Subject: Cargo aeroplane for the clinic run

Hello,

We supply mountain clinics that lose their road for weeks each year. We need an unmanned electric cargo aeroplane, flown by radio and autopilot, to take infusion fluid and medicines up to them. We hold the flight permits and want 30 aircraft a year.

A full load is 8 kg and up to 9 litres, in soft packs no bigger than 200 x 75 mm across. It goes in from the side, on the ground. The longest leg is 15 km in still air. We fly on dry days, up to 35 °C.

We start from farm tracks and have 80 m to get airborne. Our launch trolleys stay behind; each locates the aircraft by two upright 11 mm pegs, 80 mm apart across it. At the far end there is only rough grass. Our drivers must be able to mend ordinary landing damage at the roadside.

The route crosses houses. If anything fails, the pilot must be able to bring the aircraft down at no more than 6 m/s, even with the flight battery dead. Nobody loading it should be near a propeller that can start.

It travels on a pick-up bed 1.7 m long, 1.1 m wide and 0.7 m high under the cover. One person lifts it out, so keep it under 9 kg empty.

We can pay about 2,500 euros each, without the transmitter. We expect to lose some, so spares must be cheap too.

Your builder would be a normal small-aircraft workshop: machine tools, saws, routers, laser cutting, printers, sewing, a composites bench, and outside suppliers for moulding, castings, sheet metal, circuit boards and model-aircraft parts.

Regards,
Head of transport

## Design

## What 8 kg and 80 m of track ask for

I expect 7 kg empty and size for 8, so the aircraft flies at 16 kg, or 157 N. A wing of 2.8 x 0.36 m has 1.0 m². At an assumed lift coefficient of 1.3 it stalls at √(2 x 157 / (1.225 x 1.0 x 1.3)) = 14 m/s, so it leaves the trolley at 15 m/s. With an average net push of 30 N the run is 16 x 15² / (2 x 30) = 60 m. That needs about 50 N of static thrust.

The load cases are a 3 g turn (240 N on the cargo floor) and 5 g as the emergency parachute opens. A belly landing is left to tests.

## Layout

| Choice | Taken | Alternative and why it loses |
|---|---|---|
| Propulsion | two 254 mm propellers on the wing | One nose propeller of equal disc area is 359 mm across. On the nose's axis, 130 mm up, it would reach 50 mm below the ground line at landing. |
| Wing split | 920 mm centre and two outer panels | Two 1.4 m halves fit the truck, but put the joint where bending is greatest: about 140 N m, against 74 N m at 460 mm out. |
| Landing | renewable belly runners | Wheels add mass to every flight, and the trolley already does their work at take-off. |
| Skin | routed foam under packing tape | Moulded shells are lighter, but 30 aircraft a year can't pay for wing moulds at this price, and a driver can't mend them with tape. |

The high wing puts the propeller tips 84 mm above the runners' soles and 53 mm from the body side. The cargo box hangs under the wing at the balance point. The battery goes in the nose, and one 30 mm carbon tube carries the tail.

## A wing that comes apart

At 3 g the lift is 3 x 157 / 2.8 = 168 N/m. At the wing bolts, 113.5 mm from the middle, bending is 168 x 1.2865² / 2 = 139 N m. The 30 x 27 mm carbon spar has a section modulus of 912 mm³, so it sees 152 MPa. At the joint, 74 N m on the 26.8 x 25 mm outer spar (459 mm³) gives 162 MPa. The outer spar slides 200 mm into the centre one with 0.2 mm of play on diameter. Filament tape closes the joint.

The foam that routes well is dense, about 150 kg/m³. The wing is therefore a shell with a 4 mm roof, plywood ribs and a 3 mm lower skin. Windows under the tape lighten the trailing edge. Each rib's two tabs fit slots in the lower skin, or in the plywood plate over the body, and set its station.

## Cargo box

A plywood cage carries the load, and 3 mm foam closes it. Two 4 mm beams under the floor share 240 N over 316 mm: 120 x 316 / 8 = 4,740 N mm. That gives about 36 MPa at the strap notches, without counting the side frames' help. Two formers stop the load fore and aft, and two straps hold it down.

Four M6 bolts join body and wing. Each pulls on a 6 mm cleat tenoned into a side frame, so the thin saddle is only squeezed. Two 12 mm holes in the floor, 80 mm apart, take the trolley pegs at the balance point.

## Thrust and control torque

25 N from a 254 mm disc takes 355 W ideally, or about 590 W at 60 %. At 10,000 rpm that is 0.56 N m; the motor, at 500 rpm/V, gives 0.86 N m at its 45 A limit. It drives directly on two ball bearings.

For the surfaces I take full dynamic pressure at 20 m/s (245 Pa) acting at mid-chord:

- aileron: 245 x 0.65 x 0.084 x 0.042 = 0.56 N m
- elevator: 245 x 0.89 x 0.075 x 0.0375 = 0.61 N m
- rudder: 0.12 N m

One standard servo on each gives 1.0 N m. Its 25 mm arm works on a horn lever of 26 to 31 mm. At full up aileron, the worst end, about 0.9 N m still reaches the hinge.

## Coming down over houses

A 2.4 m annular canopy with a drag coefficient of 2.2 sinks at √(2 x 157 / (1.225 x 2.2 x 4.52)) = 5.1 m/s. A 450 mm sprung pilot chute draws it out. At 14 m/s it pulls 120 Pa x 0.7 x 0.159 m² = 13 N, about five times the canopy's weight.

An elastic cord holds the pack shut, and a sliding bolt holds the cord. The latch servo pulls 1.0 / 0.025 = 40 N. A cord at an assumed 30 N, with friction of 0.3 both at the cord and in the guide, needs 2 x 9 = 18 N. A separate 6.6 V battery feeds only the receiver and this servo.

Two wing legs go to 8 mm aluminium lugs on the main spar, and a tail leg to a sling on the boom. At 5 g the total is 785 N. By the legs' angles each wing leg takes about 470 N; I size for 530 N, and 150 N at the tail.

## Battery and wiring

At 18 m/s and an assumed lift-to-drag ratio of 8, the aircraft needs 19.6 N x 18 / 0.55 = 640 W. A 22.2 V, 14 Ah pack holds 311 Wh; 80 % of it lasts 23 minutes, or 25 km.

The pack lifts straight out under the nose hatch. The motor supply runs beside the boom, positive against negative to spare the compass. An arming plug in the left wall, aft of the cargo door, breaks that supply alone, so controls and latch can be tested with the motors dead. Each wing panel's servo lead parts at the joint. Air enters by slots under the fairing and leaves through the rear wall and the lid.

## How the pieces are made at 30 a year

| Pieces | Material | Process and what it asks |
|---|---|---|
| Wing shells, nose, deck, tail, surfaces | foam | routed; hollows open to one face, with round corners |
| Skins, box walls, door, runners | foam | laser-cut, flat |
| Ribs, cage, tray, cleats | plywood | laser-cut; tabs and slots replace jigs |
| Motor blocks, hatch rails | spruce | sawn and drilled |
| Motor mounts | ASA, as the motor's foot runs too warm for PETG | printed |
| Horns, servo plates, latch guide | PETG | printed |
| Lugs, mount plates, latch bolt | aluminium 6061-T6 | laser-cut; lug eyes countersunk, latch bolt tapped; then tumbled |
| Pushrods | stainless steel 304 | wire, threaded |
| Parachute strap | fabric | laser-cut |
| Servo board | FR4 | etched and populated |

Motors, propellers, servos, carbon tubes, plugs, batteries, autopilot and parachute are bought from the model-aircraft trade.

## Assembly and service

The cage is glued first, then boom, saddle, foam walls, deck and nose. The tail closes round the boom. The centre section is built on its spars and bolted up through the belly, and its two plugs are pushed home through the cargo door. Each outer panel's glue sets while it is plugged into the centre section, which aligns its spars. Propellers go on after the motors' direction is checked. The nose's hatches, lid, cover and door sit on magnets; the servo hatches are screwed.

## Check against the brief

| Target | Verdict |
|---|---|
| 8 kg, 9 litres | 9 litres met: about 10 below the boom. 8 kg not shown yet: the beams' 36 MPa at 3 g must be set against the chosen plywood's edgewise strength, and the beams thickened if it falls short |
| Packs 200 x 75 mm, from the side | met: opening 230 x 87 mm |
| 15 km | to be tested; estimate 25 km level, less about 0.8 km per 100 m climbed |
| Airborne in 80 m | to be tested; estimate 60 m at 15 °C and sea level, about 69 m at 35 °C, where the thinner air also costs thrust, both without the trolley. About 2.5 kg of trolley would use up the 80 m, so I need its mass from the buyer |
| Trolley pegs | met: 12 mm holes, 80 mm apart, 11.5 mm clear on the 7° floor |
| Dry days, 35 °C | cooling to be tested |
| Rough grass, roadside repair | to be tested; runners and tape are renewable |
| 6 m/s, flight battery dead | 5.1 m/s by calculation at sea level, own battery; at 35 °C it reaches 6 m/s at about 2,200 m, and a higher route needs a larger canopy; opening to be tested |
| Safe loading | met with the arming plug out |
| Bed 1.7 x 1.1 x 0.7 m | met: body and centre section 1.51 x 0.92 x 0.58 m; outer panels 1.14 m with spars and 0.36 m wide, flat in the 0.40 m on each side of the body; the joints need fresh tape after each trip |
| Under 9 kg empty | to be weighed; estimate 7 kg, sized for 8 |
| 2,500 euros | aircraft and spares not costed, parts list to be priced before release; served by mould-free foam and plywood, tape skins and model-trade parts |

Trade-offs I accept, and what is still open:

- 8 kg of anything bulky won't fit the bay.
- Both propellers turn the same way, so one spare fits either side, but the ailerons must trim out about 1.1 N m.
- With one motor dead, the other at full thrust yaws the aircraft with 25 x 0.315 = 7.9 N m. That is more than I expect the small fin to hold near take-off speed, so the pilot must throttle back. He may be too slow, so I add a rule to the autopilot, which sends each motor its own signal: when the gyro shows a swing that full rudder doesn't stop, it throttles back the motor on the outside of the swing until the nose holds. No aircraft goes to the buyer until that works in flight. How much thrust the rudder can hold has to be measured; a loaded aircraft may lose height on it and need the parachute.
- The tips differ: a flat 10 mm cap on the right, a shaped 95 mm block on the left. Trim flights must settle the effect.
- The balance point lies at an estimated 32 to 33 % of the chord and must be checked on every build.
- The buyer must tell me the route's heights. The receiver's range isn't specified yet; it must cover the whole leg, as the pilot opens the parachute through it.

design.py (build123d, millimetres) builds the pieces and their assembly, and ends with product, the parts list, where each made piece names the folder of its shop programs. Its other words: bodies: what moves as one, the first standing still; joins: how the copies of a body hold; joints: a tree, each at 0 in the pose drawn; stops: copies that meet at the end of a range; loops: pins that close a linkage; cables: drawn only; order: each copy with the way it comes from, and how far; show: about six seconds of the product at work; beside: lies by the product; carries: the load of its use; yearly: how many are made in a year; spec: the ratings, loads, sizes and flows of such a product; drives: what moves each axis; tools: tool points with their payload; balances: it walks, flies, swims or balances. Part 1 of 3:

FILE: design.py
"""Twin-motor foam cargo aeroplane. x runs along the span to the left wing, y aft from the leading edge, z up."""

from functools import cache
from math import acos, atan2, cos, degrees, hypot, pi, radians, sin, sqrt, tan

from build123d import *


RIGHT, LEFT = -1, 1
SIDES = (RIGHT, LEFT)
CUT = Mode.SUBTRACT
PLY, THICK_PLY = 3, 4
GLUE = 0.1  # gap for the glue
SLOT, PLAY = 0.2, 0.4  # play in a routed seat, and in a laser-cut one

# Wing: a flat-bottomed section of three arcs and a straight, heights from its underside
HALF_SPAN, CHORD, WING_Z = 1400, 360, 195
WING_T, CROWN_Y, LE_R, REAR_R, WING_WEDGE = 44, 105, 12, 640, 12
FRONT_R = ((CROWN_Y - LE_R) ** 2 + (WING_T - LE_R) ** 2 - LE_R**2) / (2 * (WING_T - 2 * LE_R))
STRAIGHT_Y = CROWN_Y + REAR_R * sin(radians(WING_WEDGE))
JOINT_X, TIP_X, TIP_CAP = 460, 1305, 10
TIP_TURNS, TIP_LE_SWEEP, TIP_TE_SWEEP = (0, 15, 30, 45, 60, 75), 30, 250
TIP_POCKETS = {10: ((8, 24), (74, 32), (74, 210), (8, 262)), 22: ((8, 32), (62, 44), (62, 185), (8, 232)), 33: ((8, 62), (42, 68), (42, 150), (8, 168))}  # by depth, under the tape
TIP_TAPE = ((0, 16), (80, 25), (80, 220), (0, 272))
TAPE_W, TAPE_T, TAPE_CREASE = 96, 0.3, 2
WRAP_T, LAP_W, LAP_PITCH, EDGE_TAPE_Y, HINGE_TAPE_Y = 0.2, 8, 44, 34, 40
ROOF, SKIN = 4, 3  # hollow, because the shop's foam is five times as dense as wing foam
BAY_Y, BAY_R, REBATE_Y = (20, 256), 9, (13, 264)
EDGE_WINDOW_Y, EDGE_WEB, CENTRE_WINDOWS, OUTER_WINDOWS = (272, 334), 8, (88, 456, 4), (4, 186, 2)  # from, to, count; under the tape, for the same reason
SPAR_Y, SPAR_Z, REAR_SPAR_Y, REAR_SPAR_Z = 105, 21.5, 200, 16
CENTRE_SPAR, CENTRE_REAR_SPAR = (30, 27), (12, 10)  # outside, bore
OUTER_SPAR, OUTER_REAR_SPAR = (26.8, 25), (9.8, 8)  # they slide into the centre tubes
SPAR_LAP, REAR_SPAR_LAP, TIP_PIN, LEAD_IN = 200, 60, 10, 0.5  # the rear spar runs on into the left tip and locates it
RIB_WINDOWS = ((34, 82, 9, 25), (128, 186, 8, 30), (213, 245, 8, 20))
RIB_TAB, RIB_TAB_Y = 12, (SPAR_Y, 228)  # slots in the lower skins set each rib's station
WING_BOLT_X, WING_BOLT_Y, BOLT_BLOCK = 113.5, (55, 232), (31, 30, 6)
WING_PLATE_X = WING_BOLT_X + BOLT_BLOCK[0] / 2 + PLY
CABLE_WELL = (88, 122, 198)  # half-width, front and rear of the hole that the leads drop through
PLUG_AT = (JOINT_X - 14, 176)  # the aileron leads part in the end ribs' windows
LUG_X, LUG_T, LUG_EYE, LUG_HOLE, LUG_SINK, LUG_RING = 223, 8, (65, 47), 7, 10, 36.8

# Motors and their mounts, heights from the wing's underside
MOTOR_X, MOTOR_Z, MOTOR_D = 315, 16, 42
CROSS, CROSS_T, CROSS_BOSS, CROSS_PILOT = 36, 2.5, 9, 2.4  # the motor's X mount has its holes on this square
MOTOR_BASE, MOTOR_LENGTH, HUB_AT, HUB_T, SHAFT_D = 17, 44, 48, 12, 5
BEARING_D, BEARING_W, BEARING_Z = 13, 4, (2, 30)  # two 695 ball bearings
PROP_D, BLADES, PROP_TURN = 254, 5, {RIGHT: -70, LEFT: 60}
BLADE = ((9, 13, 6, 48), (26, 19, 4.5, 44), (55, 26, 3.2, 30), (88, 24, 2.3, 20), (115, 18, 1.6, 16), (PROP_D / 2, 12, 1.1, 14))  # radius, chord, thickness, pitch angle
MOUNT_W, MOUNT_Y, MOUNT_Z, MOUNT_R, FIREWALL, MOUNT_WALL, MOUNT_LIP = 60, (2, 30), (-7, 43), 6, 5, 3, -18
TONGUE_W, TONGUE_T, TONGUE_END, BLOCK_H = 54, 4, 63, 35
BLOCK_END = SPAR_Y - CENTRE_SPAR[0] / 2 - GLUE
MOUNT_BOLT_X, MOUNT_BOLT_Y, MOUNT_HOLE, MOUNT_PLATE = 12, 48, 4.5, (54, 28, 2)
ESC, ESC_AT = (70, 32, 14), (275, 157)
CAPACITORS, CAPACITORS_AT, MOTOR_PLUG, MOTOR_PLUG_X = (22, 26, 13), (219, 154), (30, 24, 11), 335
ESC_SLOT = (140, 205, 137, 175)
CENTRE_RIB_X = (WING_PLATE_X - 2 * PLY - BOLT_BLOCK[0], WING_PLATE_X - PLY, LUG_X - PLY, MOTOR_X - MOUNT_W / 2 - PLY, MOTOR_X + MOUNT_W / 2, JOINT_X - PLY)

# Control surfaces: x along the hinge, y aft, the horn on the flat face at -z
HINGE_GAP, HINGE_FACE, HINGE_D, HINGE_LEG, HINGE_HOLE = 1.6, 6, 3.2, 19, 3.3
# windows (front, rear, from, to, count on each half) lie under the tape and lighten the dense foam
AILERON_X, AILERON_Y, AILERON_UP = 978, 276, 38
AILERON = dict(length=650, chord=CHORD - AILERON_Y, thick=20.5, bevel=7, wedge=WING_WEDGE, hinges=(-285, -95, 95, 285), horn=0, backplate=4.5, windows=(28, 70, 16, 318, 3))
TAIL_SPAN, TAIL_Y, ELEVATOR_Y, TAIL_Z, TAIL_T, ELEVATOR_UP = 890, 925, 1045, 204, 12, 50
ELEVATOR = dict(length=TAIL_SPAN, chord=75, thick=TAIL_T, bevel=5, wedge=8, hinges=(-400, -140, 140, 400), horn=71, backplate=3, windows=(40, 64, 90, 432, 4))
FIN_T, FIN_Z, FIN_LE, RUDDER_Y, RUDDER_LEFT = 16, (TAIL_Z + TAIL_T / 2, 577), (830, 897), 985, 12
RUDDER = dict(ELEVATOR, length=327, chord=55, hinges=(-130, 0, 140), horn=101, windows=None)
RUDDER_Z = FIN_Z[1] - RUDDER["length"] / 2
DOWN, RUDDER_THROW = 20, 25
TAIL_SPAR, TAIL_SPAR_Y, TAIL_SPAR_LENGTH = (8, 6), 970, 760
FIN_SPAR_Y, FIN_SPAR_Z = 935, (160, 540)  # it goes down through both walls of the boom
TORQUE_TUBE, TORQUE_TUBE_Y, TORQUE_TUBE_LENGTH = (6, 4), 31, 760  # in the elevator, under the horn's foot
TAIL_SKIN, TAIL_ROOF, TAIL_LEDGE, TAIL_R = 2, 3, 4, 6.5  # hollow, to keep the balance point forward in the shop's dense foam
FIN_SPAR_X = (FIN_T - TAIL_SPAR[0]) / 2 - TAIL_SKIN
TAIL_REBATE, TAIL_RIB_X, FIN_REBATE = (58, 439, 935, 1021), 250, (892, 964, 250, 342, 569)
HORN_BASE, HORN_BLADE, HORN_BALL, HORN_SCREW_X, HORN_SCREW_Y = (22, 22, 3), 4, (5, -20), 7, 23
SLEEVE, HORN_HOLE, M3_HOLE = 6, 6.5, 3.4  # the horn's screws clamp through two sleeves, not through the foam

# Standard servo, 40 x 20 with holes on 48 x 10: the shaft along z, the lugs on z = 0
SERVO, SERVO_DEEP, SERVO_TOP, SERVO_OFFSET, SERVO_LUG, SERVO_HOLES = (40, 20), 27, 10, 10, (54, 2.5), (48, 10)
SERVO_PLATE, SERVO_BOSS, SERVO_PILOT, SERVO_WINDOW = (68, 30, 4), (55, 15, 3), 1.9, (58, 22)
SERVO_GROMMET, SERVO_NOTCH = (2.5, 4, 4), (4, 4.6)  # the lead's strain relief, and the notch that lets it through the plate
SERVO_LEAD = (SERVO_OFFSET - SERVO[0] / 2 - SERVO_GROMMET[0], 0, 4 - SERVO_DEEP)
ARM_R, ARM_Z, BALL_H, BALL_D, ROD_INSET, SOCKET_END = 25, (12.5, 16.5), 6, 5.8, 10, 20
LINK, LATCH_LINK, ROD_THREAD = 123, 55, 14  # from ball to ball, and the thread at each end
STUD_X, ARM_STUD, HORN_STUD = HORN_BLADE / 2 + BALL_H, 4, 8.5
WING_SERVO = (AILERON_X + STUD_X - ARM_Z[1] - BALL_H, 167, PLY + SERVO_PLATE[1] / 2)
ARM_SLOT, SERVO_HATCH, HATCH_BLOCK = (973, 992, 140, 224), (917, 1009, 121, 192), (16, 74, 10)  # under the wing
HATCH_RIB_X, HATCH_PILOT = (SERVO_HATCH[0] - 1 - PLY, SERVO_HATCH[1] + 1), 1.6
OUTER_RIB_X = (JOINT_X, 610, 760, *HATCH_RIB_X, 1156, TIP_X - PLY)
ELEVATOR_SERVO, RUDDER_SERVO = (922, 227), (872, 295)

# Box under the wing: a plywood cage in a foam skin
BODY_X, SIDE_T, BOX_Y, SHOULDER_Z = 135, 3, (-50, 356), 170  # frames, formers
FRAME_X = BODY_X - SIDE_T
INNER_X = FRAME_X - PLY
BULKHEAD_Y = 272  # the rear former ends the bay here, so that a full load lies on the balance point
BELLY_Z, BELLY_RISE, BELLY_T, FLOOR_GAP, CHINE_TAPE = 4, 7, 3, 4, (12, 16)
FLOOR_Z = BELLY_T + FLOOR_GAP
SPINE_X, FLOOR_BAYS, FLOOR_TABS, CARGO_STRAP_Y = 90, ((18, 86), (98, 157), (181, 238), (250, 308)), (60, 165, 270), (127, 209)  # along the belly
# It takes off from a wheeled dolly, whose two pegs stand in the floor and stay behind: 50 N of thrust bring 16 kg to 15 m/s in about 60 m.
DOLLY_SOCKET, DOLLY_AT = 12, (40, 169)
BEAM_X, BEAM_TABS, BEAM_DEEP, TAB = 66, (45, 169, 280), 9, 24
SKID_X, SKID_T, SKID_Y, SKID_SOLE = BEAM_X + THICK_PLY, 20, (16, 312), (30, 290)
SKID_CELLS = (165, 200, 238, 274)  # holes that let it crush
FORMER_TAB_X, VENT = 78, (-44, -4, 8)
NOSE_TENONS, WING_TENONS, REAR_TENONS = ((34, 58), (112, 136)), ((SHOULDER_Z, 186),), ((107, 131), (162, 182))  # heights of the formers' tenons in the frames
FRAME_END, FRAME_RAIL, FRAME_POST, CLEAT, CLEAT_TENON = 279, 15, 12, 44, 14
DOOR, DOOR_LAP, DOOR_T, DOOR_MAGNET_Z = (20, 250, 78, 165), 18, 3, (90, 148)
ARMING_AT, XT90 = (305, 168), (22, 11)
WING_SOCKET, WING_PLUG, WING_PLUG_X = (40, 96, 214, 234), (16, 16, 8), (52, 76)  # under the saddle, in reach from the door
SPINE_STRIP, LEAD_WAY, TIE_Y = 12, (18, 62, 168, 187), (45, 95, 140)  # the supply leads run beside the boom, above the cargo
MAIN_X, MAIN_CROSS_Y, MAIN_PITCH = WING_SOCKET[1] - 4, 160, 6.5  # behind the last tie the motors' pair crosses to the left side, away from the compass
BOOM, BOOM_END = (30, 28), 985
SADDLE_Z = WING_Z - PLY
BOOM_Z = SADDLE_Z - BOOM[0] / 2
CLEAT_Z = SADDLE_Z - 2 * BOLT_BLOCK[2]
TAIL_LEAD = (27, 170)  # the tail's leads run beside the boom
MAGNET, MAGNET_HOLE, MAGNET_SEAT = (8, 3), 8.1, 1  # a magnet in a shallow seat stands proud as a peg

# Nose: a straight part, then an ogive; half-width, height over and depth under the parting
NOSE_Y, NOSE_TIP, NOSE_PARTING = -185, -385, 132
NOSE_FULL, NOSE_END, NOSE_POINTED = (BODY_X, 75, 79), (24, 17, 15), (1.5, 1.5, 1.2)
NOSE_TURNS, NOSE_BAND, NOSE_CORNER = range(0, 81, 10), 8, {1: 16, -1: 14}
NOSE_ROOMS = {  # depth from the parting, half-width, then the corners of the taper
    1: ((33, 127, (-245, 116), (-270, 112), (-304, 98), (-346, 63)), (52, 126, (-245, 116), (-292, 93)), (66, 121, (-220, 116), (-238, 110))),
    -1: ((42, 127, (-245, 116), (-270, 112), (-304, 98), (-344, 58)), (58, 126, (-228, 116), (-250, 74), (-314, 66)), (71, 121, (-210, 116), (-224, 108))),
}
NOSE_LEDGE, NOSE_MAGNET_AT, FINGER_NOTCH = (-179, 116), ((125, -205), (22, -360)), (-250, -222, 10)  # the top of the ogive lifts off
NOSE_LAP_Y, NOSE_TAPE_T = (-196, -250, -290, -328, -372), 0.5
DOWEL, DOWEL_AT = (3, 16), (131, -62)
HATCH, HATCH_LAP, HATCH_T = (-182, -56, 68, 176), 18, 2
GRIP_Y, GRIP_TENON, GRIP_Z, GRIP_OUT = (-96, -60), (-92, -74), 71, 12
TRAY_W, TRAY_Z = 64, NOSE_PARTING - NOSE_ROOMS[-1][0][0]
BATTERY, BATTERY_Y, BATTERY_STRAP_X, STRAP_T = (190, 76, 65), -265, 46, 1.2  # it lies crosswise and lifts straight out
TRAY_BEAM_X, TRAY_BEAM_Z, STOP_H, STOP_FOOT, STOP_R = 24, NOSE_PARTING - NOSE_ROOMS[-1][1][0], 28, 14, 1.5
BATTERY_PLUG, BATTERY_PLUG_LONG, MODULE, MODULE_AT = (-5, -163), 42, (50, 44, 12), (7, -112)
BACKUP, STOP_T = (55, 11, 30), 9  # it is strapped to the front stops
STOP_Y = BATTERY_Y - BATTERY[1] / 2 - STRAP_T - PLAY
BACKUP_Y = STOP_Y - STOP_T - BACKUP[1] / 2

# Lid and what it covers
LID_X, LID_Y, LID_H, LID_WALL, LID_R, LID_MAGNET = 77, (210, 380), 63, 4, 10, 9
LID_VENT = (30, 10)  # half-width and height, in the rear wall
PILOT_AT, PILOT_HOLES, RECEIVER_AT, RECEIVER = (-38, 246), 30.5, (40, 244), (24, 38, 12)
GPS_AT, GPS, GPS_POST = (0, 230), (28, 28, 10), (20, 16, 40)
BOARD, BOARD_AT, BOARD_HOLES, BOARD_T, SPACER = (120, 56), (0, 322), (112, 48), 1.6, 8
BOARD_Z = WING_Z + SPACER
HEADER_X, HEADER_Y = [5.5 * (k - 2.5) for k in range(6)], -22  # six servo headers on the board
BOARD_SUPPLY, BOARD_SIGNALS = (-34, -21), (34, -22)
LEAD_WELL = (16, 62, 275, 290)

# Rear deck, parachute latch and tail seat
DECK_X, DECK_END, DECK_T, DECK_ROOF, DECK_RIM, DECK_RIB = (130, 110), 750, 20, 4, 6, 19
LATCH_SERVO, LATCH_TRAVEL, BOLT_W, BOLT_T, BOLT_LENGTH = (-38, 430), 15, 10, 3, 72
BOLT_X, BOLT_Y = LATCH_SERVO[0] + ARM_R - 1, LATCH_SERVO[1] + LATCH_LINK - LATCH_TRAVEL / 2
LATCH_Z = WING_Z - DECK_ROOF
GUIDE_W, GUIDE_Y, KEEPER_Y, GUIDE_H, BOLT_STOP_Y, BOLT_SLOT = 20, (506, 552), (558, 566), 17, 530, 3.8
COVER_X, COVER_Y, COVER_H, COVER_R, COVER_WALL = 62, (386, GUIDE_Y[1]), 30, 16, 12
COVER_MAGNETS = [(side * (COVER_X - COVER_WALL / 2), 485) for side in SIDES]
STRAP, STRAP_Y, BAG, BAG_Y = (310, 30, 1), 590, (170, 115, 28), 652
SEAT_X, SEAT_Y, SEAT_Z, SEAT_WALL, SEAT_GROOVE = 52, (780, 1040), (166, 243), 4, 6
SEAT_TAPE = (120, 24, 38)  # along the top, down the front, wide
SEAT_LEAD, FIN_LEAD_X, SEAT_HOLE = (24, 178), 16, 9  # where the tail's leads and their plugs pass
LINK_AT, SNAP_AT, CANOPY, CANOPY_AT, CANOPY_TURN = (18, 350), (8, 515), (470, 210, 72), (680, 745), -6
SLING_Y, SLING_W, SLING_T = 757, 20, 1.5
PILOT_CHUTE, PILOT_CHUTE_AT = (100, 220), (900, 470)
PILOT_CANOPY, PILOT_FOLDS, PILOT_CHUTE_Z = 450, 8, PILOT_CHUTE[0] / 2 + 1


# Small helpers, used inside the builders


def box(x0, x1, y0, y1, z0, z1, mode=Mode.ADD):
    with Locations(((x0 + x1) / 2, (y0 + y1) / 2, (z0 + z1) / 2)):
        Box(abs(x1 - x0), abs(y1 - y0), abs(z1 - z0), mode=mode)


def rod(d, z0, z1, at=((0, 0),), mode=Mode.ADD):
    with Locations(*[(x, y, (z0 + z1) / 2) for x, y in at]):
        Cylinder(d / 2, abs(z1 - z0), mode=mode)


def rect(x0, x1, y0, y1, r=0, mode=Mode.ADD):
    with Locations(((x0 + x1) / 2, (y0 + y1) / 2)):
        if r:
            RectangleRounded(abs(x1 - x0), abs(y1 - y0), r, mode=mode)
        else:
            Rectangle(abs(x1 - x0), abs(y1 - y0), mode=mode)


def rect_pair(x0, x1, y0, y1, r=0, mode=Mode.ADD):
    for side in SIDES:
        rect(side * x0, side * x1, y0, y1, r, mode)


def discs(d, at, mode=CUT):
    with Locations(*at):
        Circle(d / 2, mode=mode)


def grid(x, y, wide, long):
    return [(x + i * wide / 2, y + j * long / 2) for j in SIDES for i in SIDES]


def inset_corners(x0, x1, y0, y1, inset):
    return grid((x0 + x1) / 2, (y0 + y1) / 2, x1 - x0 - 2 * inset, y1 - y0 - 2 * inset)


def outline(points, r=0):
    """A flat shape through corners, rounded if r is given."""
    turn = sum(a[0] * b[1] - a[1] * b[0] for a, b in zip(points, [*points[1:], points[0]]))
    with BuildSketch() as sketch:
        Polygon(*(points if turn > 0 else points[::-1]), align=None)
        if r:
            fillet(sketch.vertices(), r)
    return sketch.sketch


def plate(sketch, thick):
    with BuildPart() as part:
        extrude(sketch, thick, dir=(0, 0, 1))
    return part.part


def turned(*points):
    """A round piece from its half section, as (radius, z)."""
    with BuildPart() as part:
        revolve(Plane.XZ * outline(points), Axis.Z)
    return part.part


def frame(origin, x, z):
    return Location(Plane(origin, x_dir=x, z_dir=z))


def upright(x0, x1, z=0):
    """Stands a flat piece drawn in (y, z) between two values of x."""
    return frame((min(x0, x1), 0, z), (0, 1, 0), (1, 0, 0))


def across(y):
    """Stands a flat piece drawn in (x, z) with its rear face at y."""
    return frame((0, y, 0), (1, 0, 0), (0, -1, 0))


def along_x(sketch, x0, x1, mode=Mode.ADD):
    extrude(upright(x0, x1) * sketch, abs(x1 - x0), dir=(1, 0, 0), mode=mode)


def bore(d, start, way, depth):
    with Locations(Plane(start, z_dir=way)):
        Cylinder(d / 2, depth, align=(Align.CENTER, Align.CENTER, Align.MIN), mode=CUT)


def groove(d, middle, deep):
    """Section of a round-bottomed groove for a tube, open downward."""
    with BuildSketch() as sketch:
        discs(d, [middle], Mode.ADD)
        rect(middle[0] - d / 2, middle[0] + d / 2, middle[1] - deep, middle[1])
    return sketch.sketch


def windows(y0, y1, x0, x1, count, r):
    """A row of lightening windows between x0 and x1, with a web at each side of each."""
    pitch = (x1 - x0) / count
    with BuildSketch() as sketch:
        with Locations(((x0 + x1) / 2, (y0 + y1) / 2)):
            with GridLocations(abs(pitch), 0, count, 1):
                RectangleRounded(abs(pitch) - EDGE_WEB, y1 - y0, r)
    return sketch.sketch


def wrap(section, thick, inside=0):
    """Section of a layer of tape round a section, from inside to thick off its face."""
    with BuildSketch() as sketch:
        add(offset(section, thick, mode=Mode.PRIVATE))
        add(offset(section, inside, mode=Mode.PRIVATE) if inside else section, mode=CUT)
    return sketch.sketch


# Wing


def skin_height(y, inset=0):
    radius = FRONT_R if y < CROWN_Y else REAR_R
    return WING_T - radius + sqrt((radius - inset) ** 2 - (y - CROWN_Y) ** 2)


@cache
def airfoil():
    nose, front = Vector(LE_R, LE_R), Vector(CROWN_Y, WING_T - FRONT_R)
    blend = nose + (nose - front).normalized() * LE_R
    straight = (STRAIGHT_Y, skin_height(STRAIGHT_Y))
    edge = straight[1] - (CHORD - STRAIGHT_Y) * tan(radians(WING_WEDGE))
    with BuildSketch() as sketch:
        with BuildLine():
            Polyline((LE_R, 0), (CHORD, 0), (CHORD, edge), straight)
            RadiusArc(straight, (CROWN_Y, WING_T), -REAR_R)
            RadiusArc((CROWN_Y, WING_T), blend, -FRONT_R)
            ThreePointArc(blend, (0, LE_R), (LE_R, 0))
        make_face()
    return sketch.sketch


@cache
def bay(floor, gap=0):
    """Section of the hollow under the wing's roof."""
    front, rear, inset = BAY_Y[0] + gap, BAY_Y[1] - gap, ROOF + gap
    top = [(y, skin_height(y, inset)) for y in (front, CROWN_Y, rear)]
    with BuildSketch() as sketch:
        with BuildLine():
            Polyline(top[0], (front, floor), (rear, floor), top[2])
            RadiusArc(top[2], top[1], inset - REAR_R)
            RadiusArc(top[1], top[0], inset - FRONT_R)
        make_face()
        fillet([v for v in sketch.vertices() if v.Y > floor + 1 and abs(v.X - CROWN_Y) > 1], BAY_R)
    return sketch.sketch


def wing_shell(x0, x1):
    with BuildPart() as shell:
        along_x(airfoil(), x0, x1)
        along_x(bay(0), x0, x1, CUT)
        box(x0, x1, *REBATE_Y, 0, SKIN, CUT)
    return shell.part


def centre_notches():
    """For the two motor mounts and the lid."""
    with BuildSketch() as sketch:
        rect_pair(MOTOR_X - MOUNT_W / 2 - SLOT, MOTOR_X + MOUNT_W / 2 + SLOT, -10, TONGUE_END + 1, 5.5)
        rect(-LID_X - 0.5, LID_X + 0.5, LID_Y[0] - 0.5, CHORD + 20, LID_R)
    return sketch.sketch


def lug_slots():
    with BuildSketch() as sketch:
        rect_pair(LUG_X - 1, LUG_X + LUG_T + 1, LUG_EYE[0] - 11, LUG_EYE[0] + 15, 3.3)
    return sketch.sketch


def make_centre_shell():
    start, end, count = CENTRE_WINDOWS
    with BuildPart() as shell:
        add(wing_shell(-JOINT_X, JOINT_X))
        extrude(centre_notches(), WING_T, mode=CUT)
        extrude(Plane.XY.offset(SKIN) * lug_slots(), WING_T, mode=CUT)
        for side in SIDES:
            extrude(windows(*EDGE_WINDOW_Y, side * start, side * end, count, 9), WING_T, mode=CUT)
    return shell.part


def aileron_hinges(side):
    """Where the hinge points enter an outer shell, whose origin is the panel joint."""
    return [(side * (AILERON_X - JOINT_X) + x, AILERON_Y - HINGE_GAP, AILERON["thick"] / 2) for x in AILERON["hinges"]]


def aileron_notch(side):
    inboard, outboard = AILERON_X - AILERON["length"] / 2 - 4, TIP_X + (2 if side == RIGHT else 20)
    with BuildSketch() as sketch:
        rect(side * (inboard - JOINT_X), side * (outboard - JOINT_X), AILERON_Y - HINGE_GAP, CHORD + 10, 5.5)
    return sketch.sketch


def outer_shell(side, end):
    start, stop, count = OUTER_WINDOWS
    with BuildPart() as shell:
        add(wing_shell(0, side * (end - JOINT_X)))
        extrude(aileron_notch(side), WING_T, mode=CUT)
        extrude(windows(*EDGE_WINDOW_Y, side * start, side * stop, count, 9), WING_T, mode=CUT)
        for at in aileron_hinges(side):
            bore(HINGE_HOLE, at, (0, -1, 0), HINGE_LEG + 2)
    return shell.part


def make_right_shell():
    return outer_shell(RIGHT, HALF_SPAN - TIP_CAP)


def make_left_shell():
    return outer_shell(LEFT, TIP_X)


def make_right_tip():
    return plate(airfoil(), TIP_CAP)


def make_left_tip():
    sections = []
    for turn in TIP_TURNS:
        thick = cos(radians(turn))
        x = (HALF_SPAN - TIP_X) * sin(radians(turn)) / sin(radians(TIP_TURNS[-1]))
        long = 1 - (TIP_LE_SWEEP + TIP_TE_SWEEP) * (1 - thick) / CHORD
        shrink = Matrix([[long, 0, 0, TIP_LE_SWEEP * (1 - thick)], [0, thick, 0, 0], [0, 0, 1, 0], [0, 0, 0, 1]])
        sections.append(upright(x, x) * airfoil().face().transform_geometry(shrink))
    with BuildPart() as tip:
        loft(sections)
        for deep, corners in TIP_POCKETS.items():
            extrude(outline(corners, 9), deep, dir=(0, 0, 1), mode=CUT)
        bore(OUTER_REAR_SPAR[0] + SLOT, (0, REAR_SPAR_Y, REAR_SPAR_Z), (1, 0, 0), TIP_PIN + 2)
    return tip.part


def rib(spar, rear_spar, openings):
    with BuildSketch() as sketch:
        add(bay(SKIN, GLUE))
        for y in RIB_TAB_Y:
            rect(y - RIB_TAB / 2, y + RIB_TAB / 2, 0, SKIN)
        discs(spar[0] + PLAY, [(SPAR_Y, SPAR_Z)])
        discs(rear_spar[0] + PLAY, [(REAR_SPAR_Y, REAR_SPAR_Z)])
        for window in openings:
            rect(*window, 5, CUT)
    return plate(sketch.sketch, PLY)


def rib_slots(*stations):
    for x in stations:
        for y in RIB_TAB_Y:
            rect(x - PLAY / 2, x + PLY + PLAY / 2, y - (RIB_TAB + PLAY) / 2, y + (RIB_TAB + PLAY) / 2, mode=CUT)


def make_centre_rib():
    """Its front is left whole, for the bolt blocks, the bridle lugs and the motor blocks."""
    return rib(CENTRE_SPAR, CENTRE_REAR_SPAR, RIB_WINDOWS[1:])


def make_outer_rib():
    return rib(OUTER_SPAR, OUTER_REAR_SPAR, RIB_WINDOWS)


def make_servo_plate():
    """The servo's lugs lie on z = 0; two bosses behind lengthen the threads of its screws."""
    with BuildPart() as frame_plate:
        with BuildSketch():
            RectangleRounded(*SERVO_PLATE[:2], 2)
        extrude(amount=-SERVO_PLATE[2])
        with BuildSketch(Plane.XY.offset(-SERVO_PLATE[2])):
            RectangleRounded(*SERVO_BOSS[:2], 2)
        extrude(amount=-SERVO_BOSS[2])
        with BuildSketch():
            Rectangle(SERVO[0] + 0.6, SERVO[1] + 0.6)
            rect(-SERVO[0] / 2 - SERVO_NOTCH[0], 0, -SERVO_NOTCH[1] / 2, SERVO_NOTCH[1] / 2, 1)
            discs(SERVO_PILOT, grid(0, 0, *SERVO_HOLES), Mode.ADD)
        extrude(amount=-SERVO_PLATE[2] - SERVO_BOSS[2], mode=CUT)
    return frame_plate.part


HATCH_Y = sum(SERVO_HATCH[2:]) / 2
HATCH_BLOCK_X = (HATCH_RIB_X[0] + PLY + HATCH_BLOCK[0] / 2, HATCH_RIB_X[1] - HATCH_BLOCK[0] / 2)
HATCH_PILOTS = [(0, way * (HATCH_BLOCK[1] / 2 - 8.5)) for way in SIDES]
SERVO_HATCH_SCREWS = [(x, HATCH_Y + y) for x in HATCH_BLOCK_X for _, y in HATCH_PILOTS]


def make_servo_hatch():
    with BuildSketch() as sketch:
        rect(*SERVO_HATCH, 3)
        rect(*ARM_SLOT, 4, CUT)
        discs(2.6, SERVO_HATCH_SCREWS)
    return plate(sketch.sketch, PLY)


def make_hatch_block():
    """A rail, glued along a rib, for two of the servo hatch's screws."""
    with BuildPart() as block:
        Box(*HATCH_BLOCK, align=(Align.CENTER, Align.CENTER, Align.MIN))
        rod(HATCH_PILOT, 0, HATCH_BLOCK[2], HATCH_PILOTS, CUT)
    return block.part


def make_centre_skin():
    with BuildSketch() as sketch:
        rect(WING_PLATE_X, JOINT_X, REBATE_Y[0] + GLUE, REBATE_Y[1] - GLUE)
        rect(MOTOR_X - MOUNT_W / 2 - SLOT, MOTOR_X + MOUNT_W / 2 + SLOT, 0, BLOCK_END + SLOT, mode=CUT)
        rect(*ESC_SLOT, 8, CUT)
        rib_slots(*CENTRE_RIB_X[2:])
    return plate(sketch.sketch, SKIN)


def outer_skin(end):
    with BuildSketch() as sketch:
        rect(JOINT_X, end, REBATE_Y[0] + GLUE, REBATE_Y[1] - GLUE)
        rect(*[edge + way * PLAY for edge, way in zip(SERVO_HATCH, SIDES * 2)], 3, CUT)
        rect(*ARM_SLOT, 4, CUT)
        rib_slots(*OUTER_RIB_X)
    return plate(sketch.sketch, SKIN)


def make_right_skin():
    return outer_skin(HALF_SPAN - TIP_CAP)


def make_left_skin():
    return outer_skin(TIP_X)


WING_BOLTS = [(side * WING_BOLT_X, y) for side in SIDES for y in WING_BOLT_Y]


def make_wing_plate():
    half, front, rear = CABLE_WELL
    with BuildSketch() as sketch:
        rect(-WING_PLATE_X, WING_PLATE_X, REBATE_Y[0] + GLUE, REBATE_Y[1] - GLUE)
        rect(-LID_X - 0.5, LID_X + 0.5, LID_Y[0] - 0.5, CHORD, LID_R, CUT)
        rect(-half, half, front, rear, 8, CUT)
        rect(-half, half, BAY_Y[0] + 4, front - 10, 8, CUT)
        discs(6.6, WING_BOLTS)
        rib_slots(*CENTRE_RIB_X[:2], *[-x - PLY for x in CENTRE_RIB_X[:2]])
    return plate(sketch.sketch, PLY)


def make_bolt_block():
    """Four hold the tee nuts between the root ribs; four more pack the cleats up to the saddle."""
    with BuildSketch() as sketch:
        Rectangle(BOLT_BLOCK[0] - 2 * GLUE, BOLT_BLOCK[1])
        discs(7.5, [(0, 0)])
    return plate(sketch.sketch, BOLT_BLOCK[2])


def bridle_lug_blank():
    with BuildSketch() as sketch:
        discs(LUG_RING, [(SPAR_Y, SPAR_Z)], Mode.ADD)
        add(outline([(LUG_EYE[0] - 7, 20), (SPAR_Y, 8), (SPAR_Y, 35), (LUG_EYE[0] + 7, 35), (LUG_EYE[0] + 7, LUG_EYE[1]), (LUG_EYE[0] - 7, LUG_EYE[1])]))
        discs(14, [LUG_EYE], Mode.ADD)
        discs(CENTRE_SPAR[0] + SLOT + GLUE, [(SPAR_Y, SPAR_Z)])
    return plate(sketch.sketch, LUG_T)


def make_bridle_lug():
    """A ring on the main spar, bonded against a rib, whose eye stands through the roof. The eye is countersunk so that it doesn't chafe the cord."""
    with BuildPart() as lug:
        add(bridle_lug_blank())
        with Locations(Pos(*LUG_EYE, LUG_T), Pos(*LUG_EYE) * Rot(180, 0, 0)):
            CounterSinkHole(LUG_HOLE / 2, LUG_SINK / 2, LUG_T, 90)
    return lug.part


def make_centre_wrap():
    """The taped skin. It stops at the body, the mounts, the lugs and what is stuck under the wing."""
    with BuildPart() as skin:
        along_x(wrap(airfoil(), WRAP_T), -JOINT_X, JOINT_X)
        extrude(centre_notches(), 2 * WING_T, both=True, mode=CUT)
        extrude(Plane.XY.offset(SKIN) * lug_slots(), WING_T, mode=CUT)
        box(-BODY_X, BODY_X, -1, LE_R, -1, LE_R + 1, CUT)
        with BuildSketch():
            rect(-BODY_X, BODY_X, 0, CHORD + 1)
            rect_pair(ESC_SLOT[0], MOTOR_PLUG_X + MOTOR_PLUG[0] / 2 + 1, *ESC_SLOT[2:], 3)
        extrude(amount=-1, mode=CUT)
    return skin.part


def outer_wrap(side, end, laps):
    """A panel's taped skin, with a strip along the leading edge and the laps between its turns."""
    start, long = side * TAPE_W / 2, side * (end - JOINT_X)
    with BuildSketch() as edge:
        add(wrap(airfoil(), 3 * WRAP_T))
        rect(-1, EDGE_TAPE_Y, 0, WING_T, mode=Mode.INTERSECT)
    with BuildPart() as skin:
        along_x(wrap(airfoil(), WRAP_T), 0, long)
        for k in range(1, laps + 1):
            along_x(wrap(airfoil(), 2 * WRAP_T), long - side * k * LAP_PITCH, long - side * (k * LAP_PITCH + LAP_W))
        along_x(edge.sketch, start, long)
        extrude(aileron_notch(side), WING_T, both=True, mode=CUT)
        with BuildSketch():
            for x0, x1, y0, y1 in (SERVO_HATCH, ARM_SLOT):
                rect(side * (x0 - JOINT_X - PLAY), side * (x1 - JOINT_X + PLAY), y0 - PLAY, y1 + PLAY, 3)
        extrude(amount=-1, mode=CUT)
    return skin.part


def make_right_wrap():
    return outer_wrap(RIGHT, HALF_SPAN, (HALF_SPAN - JOINT_X - TAPE_W) // LAP_PITCH)


def make_left_wrap():
    """It runs on under the tip, and closes its pocket."""
    with BuildPart() as skin:
        add(outer_wrap(LEFT, TIP_X, 0))
        extrude(Pos(TIP_X - JOINT_X, 0) * outline(TIP_TAPE), WRAP_T, dir=(0, 0, -1))
    return skin.part


def make_joint_tape():
    """It is creased where the panels meet."""
    with BuildPart() as tape:
        extrude(wrap(airfoil(), WRAP_T + TAPE_T, WRAP_T), TAPE_W)
        extrude(Plane.XY.offset(TAPE_W / 2) * wrap(airfoil(), 1, WRAP_T + TAPE_T / 2), TAPE_CREASE / 2, both=True, mode=CUT)
    return tape.part


def tube(size, length, lead_in=0):
    with BuildPart() as part:
        rod(size[0], 0, length)
        if lead_in:
            chamfer(part.edges().filter_by(GeomType.CIRCLE), lead_in)
        rod(size[1], 0, length, mode=CUT)
    return part.part


# Motors

MOTOR_SCREWS = grid(0, 0, CROSS, CROSS)
MOUNT_BOLTS = [(side * MOUNT_BOLT_X, MOUNT_BOLT_Y) for side in SIDES]
BLOCK_BORE, BLOCK_BORES = 22, [(side * 14, 73) for side in SIDES]  # for lightness


def make_motor_block():
    with BuildPart() as block:
        box(-MOUNT_W / 2, MOUNT_W / 2, MOUNT_Y[1], BLOCK_END, 0, BLOCK_H)
        rod(MOUNT_HOLE, 0, BLOCK_H, MOUNT_BOLTS, CUT)
        rod(BLOCK_BORE, 0, BLOCK_H, BLOCK_BORES, CUT)
    return block.part


def make_motor_mount():
    with BuildPart() as mount:
        with BuildSketch(Plane.XZ.offset(-MOUNT_Y[0])):
            rect(-MOUNT_W / 2, MOUNT_W / 2, *MOUNT_Z, MOUNT_R)
        extrude(amount=MOUNT_Y[0] - MOUNT_Y[1])
        with BuildSketch(Plane.XZ.offset(-MOUNT_Y[0])):
            rect(-MOUNT_W / 2, MOUNT_W / 2, MOUNT_LIP, BLOCK_H, MOUNT_R)
        extrude(amount=-FIREWALL)
        with BuildSketch(Plane.XZ.offset(-MOUNT_Y[1])):
            rect(MOUNT_WALL - MOUNT_W / 2, MOUNT_W / 2 - MOUNT_WALL, 0, BLOCK_H, 3)
            discs(CROSS_BOSS, [(x, MOTOR_Z + z) for x, z in MOTOR_SCREWS])
        extrude(amount=MOUNT_Y[1] - MOUNT_Y[0] - FIREWALL, mode=CUT)
        for z in (-TONGUE_T, BLOCK_H):
            box(-TONGUE_W / 2, TONGUE_W / 2, MOUNT_Y[1], TONGUE_END, z, z + TONGUE_T)
        fillet(mount.edges().filter_by(Axis.Z).group_by(Axis.Y)[-1], 4)
        rod(MOUNT_HOLE, -TONGUE_T, BLOCK_H + TONGUE_T, MOUNT_BOLTS, CUT)
        bore(24, (0, MOUNT_Y[0], MOTOR_Z), (0, 1, 0), FIREWALL)
        for x, z in MOTOR_SCREWS:
            bore(CROSS_PILOT, (x, MOUNT_Y[0], MOTOR_Z + z), (0, 1, 0), 16)
    return mount.part


def make_mount_plate():
    with BuildSketch() as sketch:
        RectangleRounded(*MOUNT_PLATE[:2], 4)
        discs(MOUNT_HOLE, [(x, 0) for x, _ in MOUNT_BOLTS])
    return plate(sketch.sketch, MOUNT_PLATE[2])


def make_motor_stator():
    """Rear housing, bearing tube and twelve wound teeth; z runs forward from the mounting face."""
    r = MOTOR_D / 2
    with BuildPart() as stator:
        add(turned((0, 0), (r - 2, 0), (r, 2), (r, MOTOR_BASE), (r - 1.5, MOTOR_BASE), (r - 1.5, 7), (9, 7), (9, BEARING_Z[1] + BEARING_W), (0, BEARING_Z[1] + BEARING_W)))
        with BuildSketch(Plane.XY.offset(12)):
            with PolarLocations(12.5, 12):
                Rectangle(8.4, 4)
        extrude(amount=21)
        rod(BEARING_D - 3, 0, MOTOR_LENGTH, mode=CUT)
        rod(BEARING_D, 0, BEARING_Z[0] + BEARING_W, mode=CUT)
        rod(BEARING_D, BEARING_Z[1], MOTOR_LENGTH, mode=CUT)
    return stator.part


def make_motor_cross():
    """The X mount, which comes screwed to the motor's foot."""
    with BuildSketch() as sketch:
        Circle(MOTOR_D / 2 - 5)
        for turn in (45, -45):
            SlotCenterToCenter(CROSS * sqrt(2), 8, rotation=turn)
        discs(3.2, MOTOR_SCREWS)
        discs(9, [(0, 0)])
    return plate(sketch.sketch, CROSS_T)


def make_motor_rotor():
    """Bell with its magnet ring, shaft and M6 propeller adapter."""
    r, rim, shaft, end = MOTOR_D / 2, MOTOR_BASE + 0.5, SHAFT_D / 2, HUB_AT + HUB_T + 12
    with BuildPart() as rotor:
        add(turned((0, 0.5), (shaft, 0.5), (shaft, 36), (17.4, 36), (17.4, rim), (r, rim), (r, 36), (r - 7, MOTOR_LENGTH - 1), (10, MOTOR_LENGTH), (10, HUB_AT), (3, HUB_AT), (3, end), (0, end)))
        with BuildSketch(Plane.XY.offset(35)):
            with PolarLocations(14, 6):
                Circle(3.2)
        extrude(amount=10, mode=CUT)
    return rotor.part


def make_motor_bearing():
    return tube((BEARING_D, SHAFT_D + 0.04), BEARING_W)


def make_propeller():
    sections = []
    for r, chord, thick, pitch in BLADE:
        with BuildSketch(Plane.YZ.offset(r)) as section:
            with Locations((0, HUB_T / 2)):
                Ellipse(chord / 2, thick / 2, rotation=pitch)
        sections.append(section.sketch.face())
    with BuildPart() as blade:
        loft(sections)
    with BuildPart() as propeller:
        rod(26, 0, HUB_T)
        with PolarLocations(0, BLADES):
            add(blade.part)
        rod(6.1, 0, HUB_T, mode=CUT)
    return propeller.part


def make_spinner():
    with BuildPart() as spinner:
        with BuildSketch(Plane.XZ):
            with BuildLine():
                Polyline((0, 26), (0, 15), (3, 15), (3, 0), (11, 0), (11, 4))
                ThreePointArc((11, 4), (8.6, 15), (3, 25))
                Line((3, 25), (0, 26))
            make_face()
        revolve(axis=Axis.Z)
        bore(3, (-11, 0, 19), (1, 0, 0), 22)
    return spinner.part


# Control surfaces and their linkages


def surface_section(chord, thick, bevel, wedge, **_):
    edge = thick / 2 - (chord - bevel) * tan(radians(wedge))
    return [(HINGE_GAP, -HINGE_FACE / 2), (bevel, -thick / 2), (chord, -thick / 2), (chord, edge), (bevel, thick / 2), (HINGE_GAP, HINGE_FACE / 2)]


def surface_top(surface, y=HORN_SCREW_Y):
    return surface["thick"] / 2 - (y - surface["bevel"]) * tan(radians(surface["wedge"]))


def horn_screws(surface):
    return [(surface["horn"] + side * HORN_SCREW_X, HORN_SCREW_Y) for side in SIDES]


def control_surface(surface):
    with BuildPart() as part:
        along_x(outline(surface_section(**surface)), -surface["length"] / 2, surface["length"] / 2)
        for x in surface["hinges"]:
            bore(HINGE_HOLE, (x, 0, 0), (0, 1, 0), HINGE_GAP + HINGE_LEG + 1)
        rod(HORN_HOLE, -surface["thick"], surface["thick"], horn_screws(surface), CUT)
        if surface["windows"]:
            front, rear, start, end, count = surface["windows"]
            for side in SIDES:
                extrude(windows(front, rear, side * start, side * end, count, TAIL_R), surface["thick"], both=True, mode=CUT)
    return part.part


def surface_wrap(surface):
    """A surface's taped skin, doubled along the hinge and cut back round horn and backplate."""
    section, half, thick = outline(surface_section(**surface)), surface["length"] / 2, surface["thick"]
    with BuildSketch() as layers:
        add(wrap(section, 2 * WRAP_T))
        rect(0, HINGE_TAPE_Y, 0, thick, mode=Mode.INTERSECT)
        add(wrap(section, WRAP_T))
        rect(0, surface["bevel"] + 2, -thick, thick, mode=CUT)
    with BuildPart() as skin:
        along_x(layers.sketch, -half, half)
        with Locations((surface["horn"], HORN_SCREW_Y, 0)):
            Box(HORN_BASE[0] + 1, HORN_BASE[1] + 1, 2 * thick, mode=CUT)
    return skin.part


def make_aileron():
    return control_surface(AILERON)


def make_elevator():
    with BuildPart() as elevator:
        add(control_surface(ELEVATOR))
        with BuildSketch(Plane.XY.offset(-TAIL_T / 2)):
            with Locations((0, TORQUE_TUBE_Y)):
                SlotCenterToCenter(TORQUE_TUBE_LENGTH, TORQUE_TUBE[0] + SLOT)
        extrude(amount=TORQUE_TUBE[0], mode=CUT)
    return elevator.part


def make_rudder():
    return control_surface(RUDDER)


def make_horn():
    """Its origin lies on the surface's flat face, under the hinge line."""
    wide, long, thick = HORN_BASE
    front, rear = HORN_SCREW_Y - long / 2, HORN_SCREW_Y + long / 2
    with BuildSketch() as blade:
        add(outline([(front, -thick), (rear - 2, -thick), (HORN_BALL[0] + 2.5, HORN_BALL[1] - 4.3), (HORN_BALL[0] - 4, HORN_BALL[1] + 3)]))
        discs(10.2, [HORN_BALL], Mode.ADD)
        discs(M3_HOLE, [HORN_BALL])
    with BuildPart() as horn:
        with BuildSketch():
            rect(-wide / 2, wide / 2, front, rear, 3)
            discs(M3_HOLE, [(side * HORN_SCREW_X, HORN_SCREW_Y) for side in SIDES])
        extrude(amount=-thick)
        along_x(blade.sketch, -HORN_BLADE / 2, HORN_BLADE / 2)
    return horn.part


def backplate(surface):
    """A wedge that squares the screw heads to the tapered face, with two sleeves down to the horn."""
    (wide, long, _), thick, wedge = HORN_BASE, surface["backplate"], radians(surface["wedge"])
    screws, foot = [(side * HORN_SCREW_X, 0) for side in SIDES], -surface_top(surface) - surface["thick"] / 2
    with BuildPart() as part:
        with BuildSketch(Plane.XY.offset(thick)):
            RectangleRounded(wide, long - 6, 3)
        extrude(amount=-2 * thick)
        split(bisect_by=Plane((0, 0, 0), z_dir=(0, sin(wedge), cos(wedge))))
        rod(SLEEVE, foot, thick, screws)
        rod(M3_HOLE, foot, thick, screws, CUT)
    return part.part


def make_aileron_backplate():
    return backplate(AILERON)


def make_tail_backplate():
    return backplate(ELEVATOR)


def hinge_half(fixed):
    """Half of a hinge point: the pin along x, the leg along y."""
    way, wide = (-1, 2.8) if fixed else (1, 1.1)
    with BuildPart() as half:
        with Locations(Plane((0, way * (HINGE_GAP + HINGE_LEG / 2), 0), z_dir=(0, 1, 0))):
            Cylinder(HINGE_D / 2, HINGE_LEG)
        box(-wide / 2, wide / 2, 0, way * (HINGE_GAP + 1), -0.7, 0.7)
        Cylinder(1.5, wide, rotation=(0, 90, 0))
        if fixed:
            box(-0.6, 0.6, -HINGE_GAP, 2, -2, 2, CUT)
        Cylinder(0.5 if fixed else 0.53, wide, rotation=(0, 90, 0), mode=Mode.ADD if fixed else CUT)
    return half.part


def spline_section(gap=0):
    """The 25-tooth servo spline."""
    return outline([((2.95 - 0.3 * (k % 2) + gap) * cos(radians(7.2 * k)), (2.95 - 0.3 * (k % 2) + gap) * sin(radians(7.2 * k))) for k in range(50)])


def make_servo_case():
    with BuildPart() as case:
        with BuildSketch(Plane.XY.offset(-SERVO_DEEP)):
            with Locations((SERVO_OFFSET, 0)):
                RectangleRounded(*SERVO, 1.5)
        extrude(amount=SERVO_DEEP + SERVO_TOP)
        with BuildSketch():
            with Locations((SERVO_OFFSET, 0)):
                RectangleRounded(SERVO_LUG[0], SERVO[1] - 2, 2)
            discs(2.5, grid(SERVO_OFFSET, 0, *SERVO_HOLES))
        extrude(amount=SERVO_LUG[1])
        rod(13, SERVO_TOP, SERVO_TOP + 1.5)
        with Locations(SERVO_LEAD):
            Box(*SERVO_GROMMET, align=(Align.MIN, Align.CENTER, Align.CENTER))
        rod(6.06, 1, SERVO_TOP + 1.5, mode=CUT)
    return case.part


def make_servo_output():
    with BuildPart() as output:
        rod(6, 1.05, ARM_Z[0])
        extrude(Plane.XY.offset(ARM_Z[0]) * spline_section(), 2.9)
        rod(3, 8, ARM_Z[1], mode=CUT)
    return output.part


def make_servo_arm():
    with BuildPart() as arm:
        with BuildSketch(Plane.XY.offset(ARM_Z[0])):
            add(outline([(0, -5), (ARM_R, -3.5), (ARM_R, 3.5), (0, 5)]))
            Circle(6)
            discs(7.2, [(ARM_R, 0)], Mode.ADD)
            discs(3, [(ARM_R, 0)])
            discs(3.2, [(0, 0)])
        extrude(amount=ARM_Z[1] - ARM_Z[0])
        extrude(Plane.XY.offset(ARM_Z[0]) * spline_section(0.02), 3, mode=CUT)
    return arm.part


def ball_stud(thread):
    with BuildPart() as stud:
        with BuildSketch():
            RegularPolygon(2.75, 6, major_radius=False)
        extrude(amount=2)
        rod(3, -thread, BALL_H)
        with Locations((0, 0, BALL_H)):
            Sphere(BALL_D / 2)
    return stud.part


def make_ball_socket():
    with BuildPart() as socket:
        Cylinder(4.5, 3.6)
        with Locations((SOCKET_END - 8, 0, 0)):
            Cylinder(2.8, 16, rotation=(0, 90, 0))
        Sphere(BALL_D / 2 + 0.03, mode=CUT)
        bore(3, (ROD_INSET - 2, 0, 0), (1, 0, 0), 12)
    return socket.part


def pushrod(link):
    with BuildPart() as part:
        rod(3, ROD_INSET, link - ROD_INSET)
        chamfer(part.edges().filter_by(GeomType.CIRCLE), 0.4)
    return part.part


def make_pushrod():
    return pushrod(LINK)


def make_latch_rod():
    return pushrod(LATCH_LINK)

class Linkage:
    """A servo, its arm and a rod to the ball on stud. hand picks the side that the arm stands on; ends are the ball's two farthest places."""

    def __init__(self, name, servo, stud, link, hand, ends):
        self.name, self.servo, self.link, self.hand = name, servo, link, hand
        far = (stud * Pos(0, 0, BALL_H)).position
        turn = self.arm_angle(far)
        self.range = sorted(round((self.arm_angle(end) - turn + 180) % 360 - 180, 1) for end in ends)
        self.arm = servo * Rot(0, 0, turn)
        self.studs = [self.arm * Pos(ARM_R, 0, ARM_Z[1]), stud]
        self.balls = [(self.studs[0] * Pos(0, 0, BALL_H)).position, far]
        self.way = (far - self.balls[0]).normalized()
        self.rod = Location(Plane(self.balls[0], z_dir=self.way))
        axes = [Plane(place).z_dir for place in self.studs]
        self.sockets = [frame(ball, self.way * sign, axis - self.way * axis.dot(self.way)) for ball, axis, sign in zip(self.balls, axes, (1, -1))]

    def arm_angle(self, ball):
        x, y, z = Plane(self.servo).to_local_coords(ball) - Vector(0, 0, ARM_Z[1] + BALL_H)
        reach = hypot(x, y)
        return degrees(atan2(y, x) + self.hand * acos((reach**2 + z**2 + ARM_R**2 - self.link**2) / (2 * ARM_R * reach)))


class Control:
    """A hinged surface as it stands, with its hinge points, horn and linkage. Turns are about its own x."""

    def __init__(self, name, surface, hinge, stands, limits, servo, stud_side, hand):
        self.name, self.surface, self.hinge = name, surface, hinge
        self.place = hinge * Rot(stands, 0, 0)
        self.range = [limit - stands for limit in limits]
        horn = Pos(surface["horn"], 0, -surface["thick"] / 2)
        stud = horn * Pos(stud_side * HORN_BLADE / 2, *HORN_BALL) * Rot(0, stud_side * 90, 0)
        self.horn, self.nut = self.place * horn, self.place * stud * Pos(0, 0, -HORN_BLADE) * Rot(180, 0, 0)
        self.backplate = self.place * Pos(surface["horn"], HORN_SCREW_Y, surface_top(surface))
        self.screws = [self.backplate * Pos(side * HORN_SCREW_X, 0, surface["backplate"]) for side in SIDES]
        self.nuts = [self.horn * Pos(side * HORN_SCREW_X, HORN_SCREW_Y, -HORN_BASE[2]) * Rot(180, 0, 0) for side in SIDES]
        ends = [(hinge * Rot(limit, 0, 0) * stud * Pos(0, 0, BALL_H)).position for limit in limits]
        self.linkage = Linkage(name, servo, self.place * stud, LINK, hand, ends)


# Box under the wing


def belly_height(y, above=0):
    return BELLY_Z + (y - BOX_Y[0]) * tan(radians(BELLY_RISE)) + above / cos(radians(BELLY_RISE))


def along_belly(y, above=0):
    return (y - BOX_Y[0] + above * sin(radians(BELLY_RISE))) / cos(radians(BELLY_RISE))


def vent():
    rect(*VENT[:2], SHOULDER_Z - VENT[2], SHOULDER_Z + VENT[2], 3, CUT)


def arming_hole():
    with Locations(ARMING_AT):
        Rectangle(XT90[0] + PLAY, XT90[1] + PLAY, mode=CUT)


def side_wall():
    with BuildSketch() as sketch:
        add(outline([(BOX_Y[0], BELLY_Z), (BOX_Y[1], belly_height(BOX_Y[1])), (BOX_Y[1], WING_Z), (0, WING_Z), (0, SHOULDER_Z), (BOX_Y[0], SHOULDER_Z)]))
        vent()
    return sketch.sketch


def make_right_side():
    return plate(side_wall(), SIDE_T)


DOOR_MAGNETS = [(y, z) for z in DOOR_MAGNET_Z for y in (DOOR[0] - DOOR_LAP / 2, DOOR[1] + DOOR_LAP / 2)]
CLEAT_TENONS = [way * (CLEAT - CLEAT_TENON) / 2 for way in SIDES]
FORMER_TENONS = ((BOX_Y[0], NOSE_TENONS), (0, WING_TENONS), (BULKHEAD_Y - THICK_PLY, REAR_TENONS))


def make_left_side():
    with BuildSketch() as sketch:
        add(side_wall())
        rect(*DOOR, 12, CUT)
        arming_hole()
        discs(MAGNET[0] + PLAY, DOOR_MAGNETS)
    return plate(sketch.sketch, SIDE_T)


def make_side_frame():
    """Hangs floor and formers from the wing bolts' cleats, and frames the door."""
    (front, rear), (arm_y, arm_z), on_belly = BOX_Y, ARMING_AT, Pos(BOX_Y[0], BELLY_Z) * Rot(0, 0, BELLY_RISE)
    ear = [(FRAME_END, arm_z - FRAME_RAIL), (arm_y + XT90[0], arm_z - FRAME_RAIL), (rear, WING_Z - FRAME_POST)]
    with BuildSketch() as sketch:
        add(outline([*[(y, belly_height(y, BELLY_T)) for y in (front, FRAME_END)], *ear, (rear, WING_Z), (0, WING_Z), (0, SHOULDER_Z), (front, SHOULDER_Z)]))
        for y0, y1, top in ((front + FRAME_POST, 0, SHOULDER_Z - VENT[2] - FRAME_POST), (*DOOR[:2], DOOR[3])):
            add(outline([*[(y, belly_height(y, BELLY_T + FRAME_RAIL)) for y in (y0, y1)], (y1, top), (y0, top)], 12), mode=CUT)
        vent()
        arming_hole()
        discs(MAGNET[0] + PLAY, DOOR_MAGNETS)
        for y, tenons in FORMER_TENONS:
            for low, high in tenons:
                rect(y - GLUE, y + THICK_PLY + GLUE, low - GLUE, high + GLUE, mode=CUT)
        with Locations(*[(y + at, CLEAT_Z + BOLT_BLOCK[2] / 2) for y in WING_BOLT_Y for at in CLEAT_TENONS]):
            Rectangle(CLEAT_TENON + SLOT, BOLT_BLOCK[2] + SLOT, mode=CUT)
        with Locations(*[on_belly * Pos(y, FLOOR_Z + PLY / 2) for y in FLOOR_TABS]):
            Rectangle(TAB + SLOT, PLY + SLOT, mode=CUT)
    return plate(sketch.sketch, PLY)


def make_wing_cleat():
    """The wing bolt's washer bears on it, and its two tenons lift the side frame. Its origin is the bolt."""
    half = BOLT_BLOCK[0] / 2
    with BuildSketch() as sketch:
        add(outline([(-half, -BOLT_BLOCK[1] / 2), (half, -CLEAT / 2), (half, CLEAT / 2), (-half, BOLT_BLOCK[1] / 2)]))
        with Locations(*[(half + PLY / 2, y) for y in CLEAT_TENONS]):
            Rectangle(PLY, CLEAT_TENON)
        discs(6.6, [(0, 0)])
    return plate(sketch.sketch, BOLT_BLOCK[2])


def make_cargo_door():
    with BuildSketch() as sketch:
        rect(DOOR[0] - DOOR_LAP, DOOR[1] + DOOR_LAP, DOOR[2] - DOOR_LAP, DOOR[3] + DOOR_LAP, 10)
        discs(18, [(DOOR[1] - 25, (DOOR[2] + DOOR[3]) / 2)])
    return plate(sketch.sketch, DOOR_T)


DOLLY_SOCKETS = [(side * DOLLY_AT[0], DOLLY_AT[1]) for side in SIDES]
FLOOR_Y = (along_belly(BOX_Y[0] + THICK_PLY, FLOOR_Z + PLY), along_belly(BULKHEAD_Y - THICK_PLY, BELLY_T))
BELLY_Y = (along_belly(BOX_Y[0], BELLY_T), along_belly(BOX_Y[1]))
CHINE_Y = (along_belly(BOX_Y[0], CHINE_TAPE[1]), BELLY_Y[1])


def make_belly():
    with BuildSketch() as sketch:
        rect(-FRAME_X, FRAME_X, *BELLY_Y)
        rect_pair(BEAM_X - PLAY, SKID_X + SKID_T + PLAY, SKID_Y[0] - PLAY, SKID_Y[1] + PLAY, mode=CUT)
        discs(18, [(x, along_belly(y)) for x, y in WING_BOLTS] + DOLLY_SOCKETS)
    return plate(sketch.sketch, BELLY_T)


def folded_tape(first, second, along):
    """Tape folded over an edge that lies along z."""
    with BuildSketch() as sketch:
        rect(-WRAP_T, first, -WRAP_T, second)
        rect(0, first, 0, second, mode=CUT)
    return plate(sketch.sketch, along)


def make_chine_tape():
    """On the lower edge of a side."""
    return folded_tape(*CHINE_TAPE, CHINE_Y[1] - CHINE_Y[0])


def make_cargo_floor():
    with BuildSketch() as sketch:
        rect(-INNER_X, INNER_X, *FLOOR_Y)
        rect_pair(FORMER_TAB_X - TAB / 2, FORMER_TAB_X + TAB / 2, along_belly(BOX_Y[0], FLOOR_Z + PLY), along_belly(BULKHEAD_Y, FLOOR_Z))
        for y in FLOOR_TABS:
            rect(-FRAME_X, FRAME_X, y - TAB / 2, y + TAB / 2)
        for bay_y in FLOOR_BAYS:
            rect_pair(SPINE_X, INNER_X - 8, *bay_y, 8, CUT)
            rect(4 - BEAM_X, BEAM_X - 4, *bay_y, 8, CUT)
        for y in BEAM_TABS:
            rect_pair(BEAM_X - GLUE, SKID_X + GLUE, y - (TAB + PLAY) / 2, y + (TAB + PLAY) / 2, mode=CUT)
        discs(DOLLY_SOCKET, DOLLY_SOCKETS)
    return plate(sketch.sketch, PLY)


def strap_notches():
    with Locations(*[(y, FLOOR_Z) for y in CARGO_STRAP_Y]):
        Rectangle(28, 4, mode=CUT)


def make_floor_beam():
    """Drawn along the belly. The floor lies on its shoulders, and its tabs locate it."""
    (front, rear), third = SKID_Y, (SKID_Y[1] - SKID_Y[0]) / 3
    with BuildSketch() as sketch:
        rect(*FLOOR_Y, BELLY_T, FLOOR_Z)
        add(outline([(front, BELLY_T), (front, 0), (front + third, -BEAM_DEEP), (rear - third, -BEAM_DEEP), (rear, 0), (rear, BELLY_T)]))
        for y in BEAM_TABS:
            rect(y - TAB / 2, y + TAB / 2, BELLY_T, FLOOR_Z + PLY)
        strap_notches()
    return plate(sketch.sketch, THICK_PLY)


def make_skid():
    """A foam runner with a level sole, stuck on the floor's rail from outside: it crushes in a hard landing and is renewed."""
    sole = [(y, -(BELLY_Z + y * sin(radians(BELLY_RISE))) / cos(radians(BELLY_RISE))) for y in SKID_SOLE]
    with BuildSketch() as sketch:
        add(outline([(SKID_Y[0], FLOOR_Z), (SKID_Y[0], 0), *sole, (SKID_Y[1], 0), (SKID_Y[1], FLOOR_Z)]))
        for y in SKID_CELLS:
            discs(y / 10, [(y, -y / 20)])
        strap_notches()
    return plate(sketch.sketch, SKID_T)


def former(front, low, high):
    """A former's blank, with its tenons for the side frames."""
    rect(-INNER_X, INNER_X, low, high)
    for tenon in dict(FORMER_TENONS)[front]:
        rect(-FRAME_X, FRAME_X, *tenon)


def floor_slots(front):
    rect_pair(FORMER_TAB_X - (TAB + PLAY) / 2, FORMER_TAB_X + (TAB + PLAY) / 2, belly_height(front, FLOOR_Z), belly_height(front + THICK_PLY, FLOOR_Z + PLY) + SLOT, mode=CUT)


def saddle_seat():
    """A former's top edge: two tabs for the saddle, the notch for the boom, and a way for the leads on each side of it."""
    rect_pair(FORMER_TAB_X - TAB / 2, FORMER_TAB_X + TAB / 2, SADDLE_Z, WING_Z)
    discs(BOOM[0] + PLAY, [(0, BOOM_Z)])
    rect(-(BOOM[0] + PLAY) / 2, (BOOM[0] + PLAY) / 2, BOOM_Z, WING_Z, mode=CUT)
    rect_pair(*LEAD_WAY, 3, CUT)
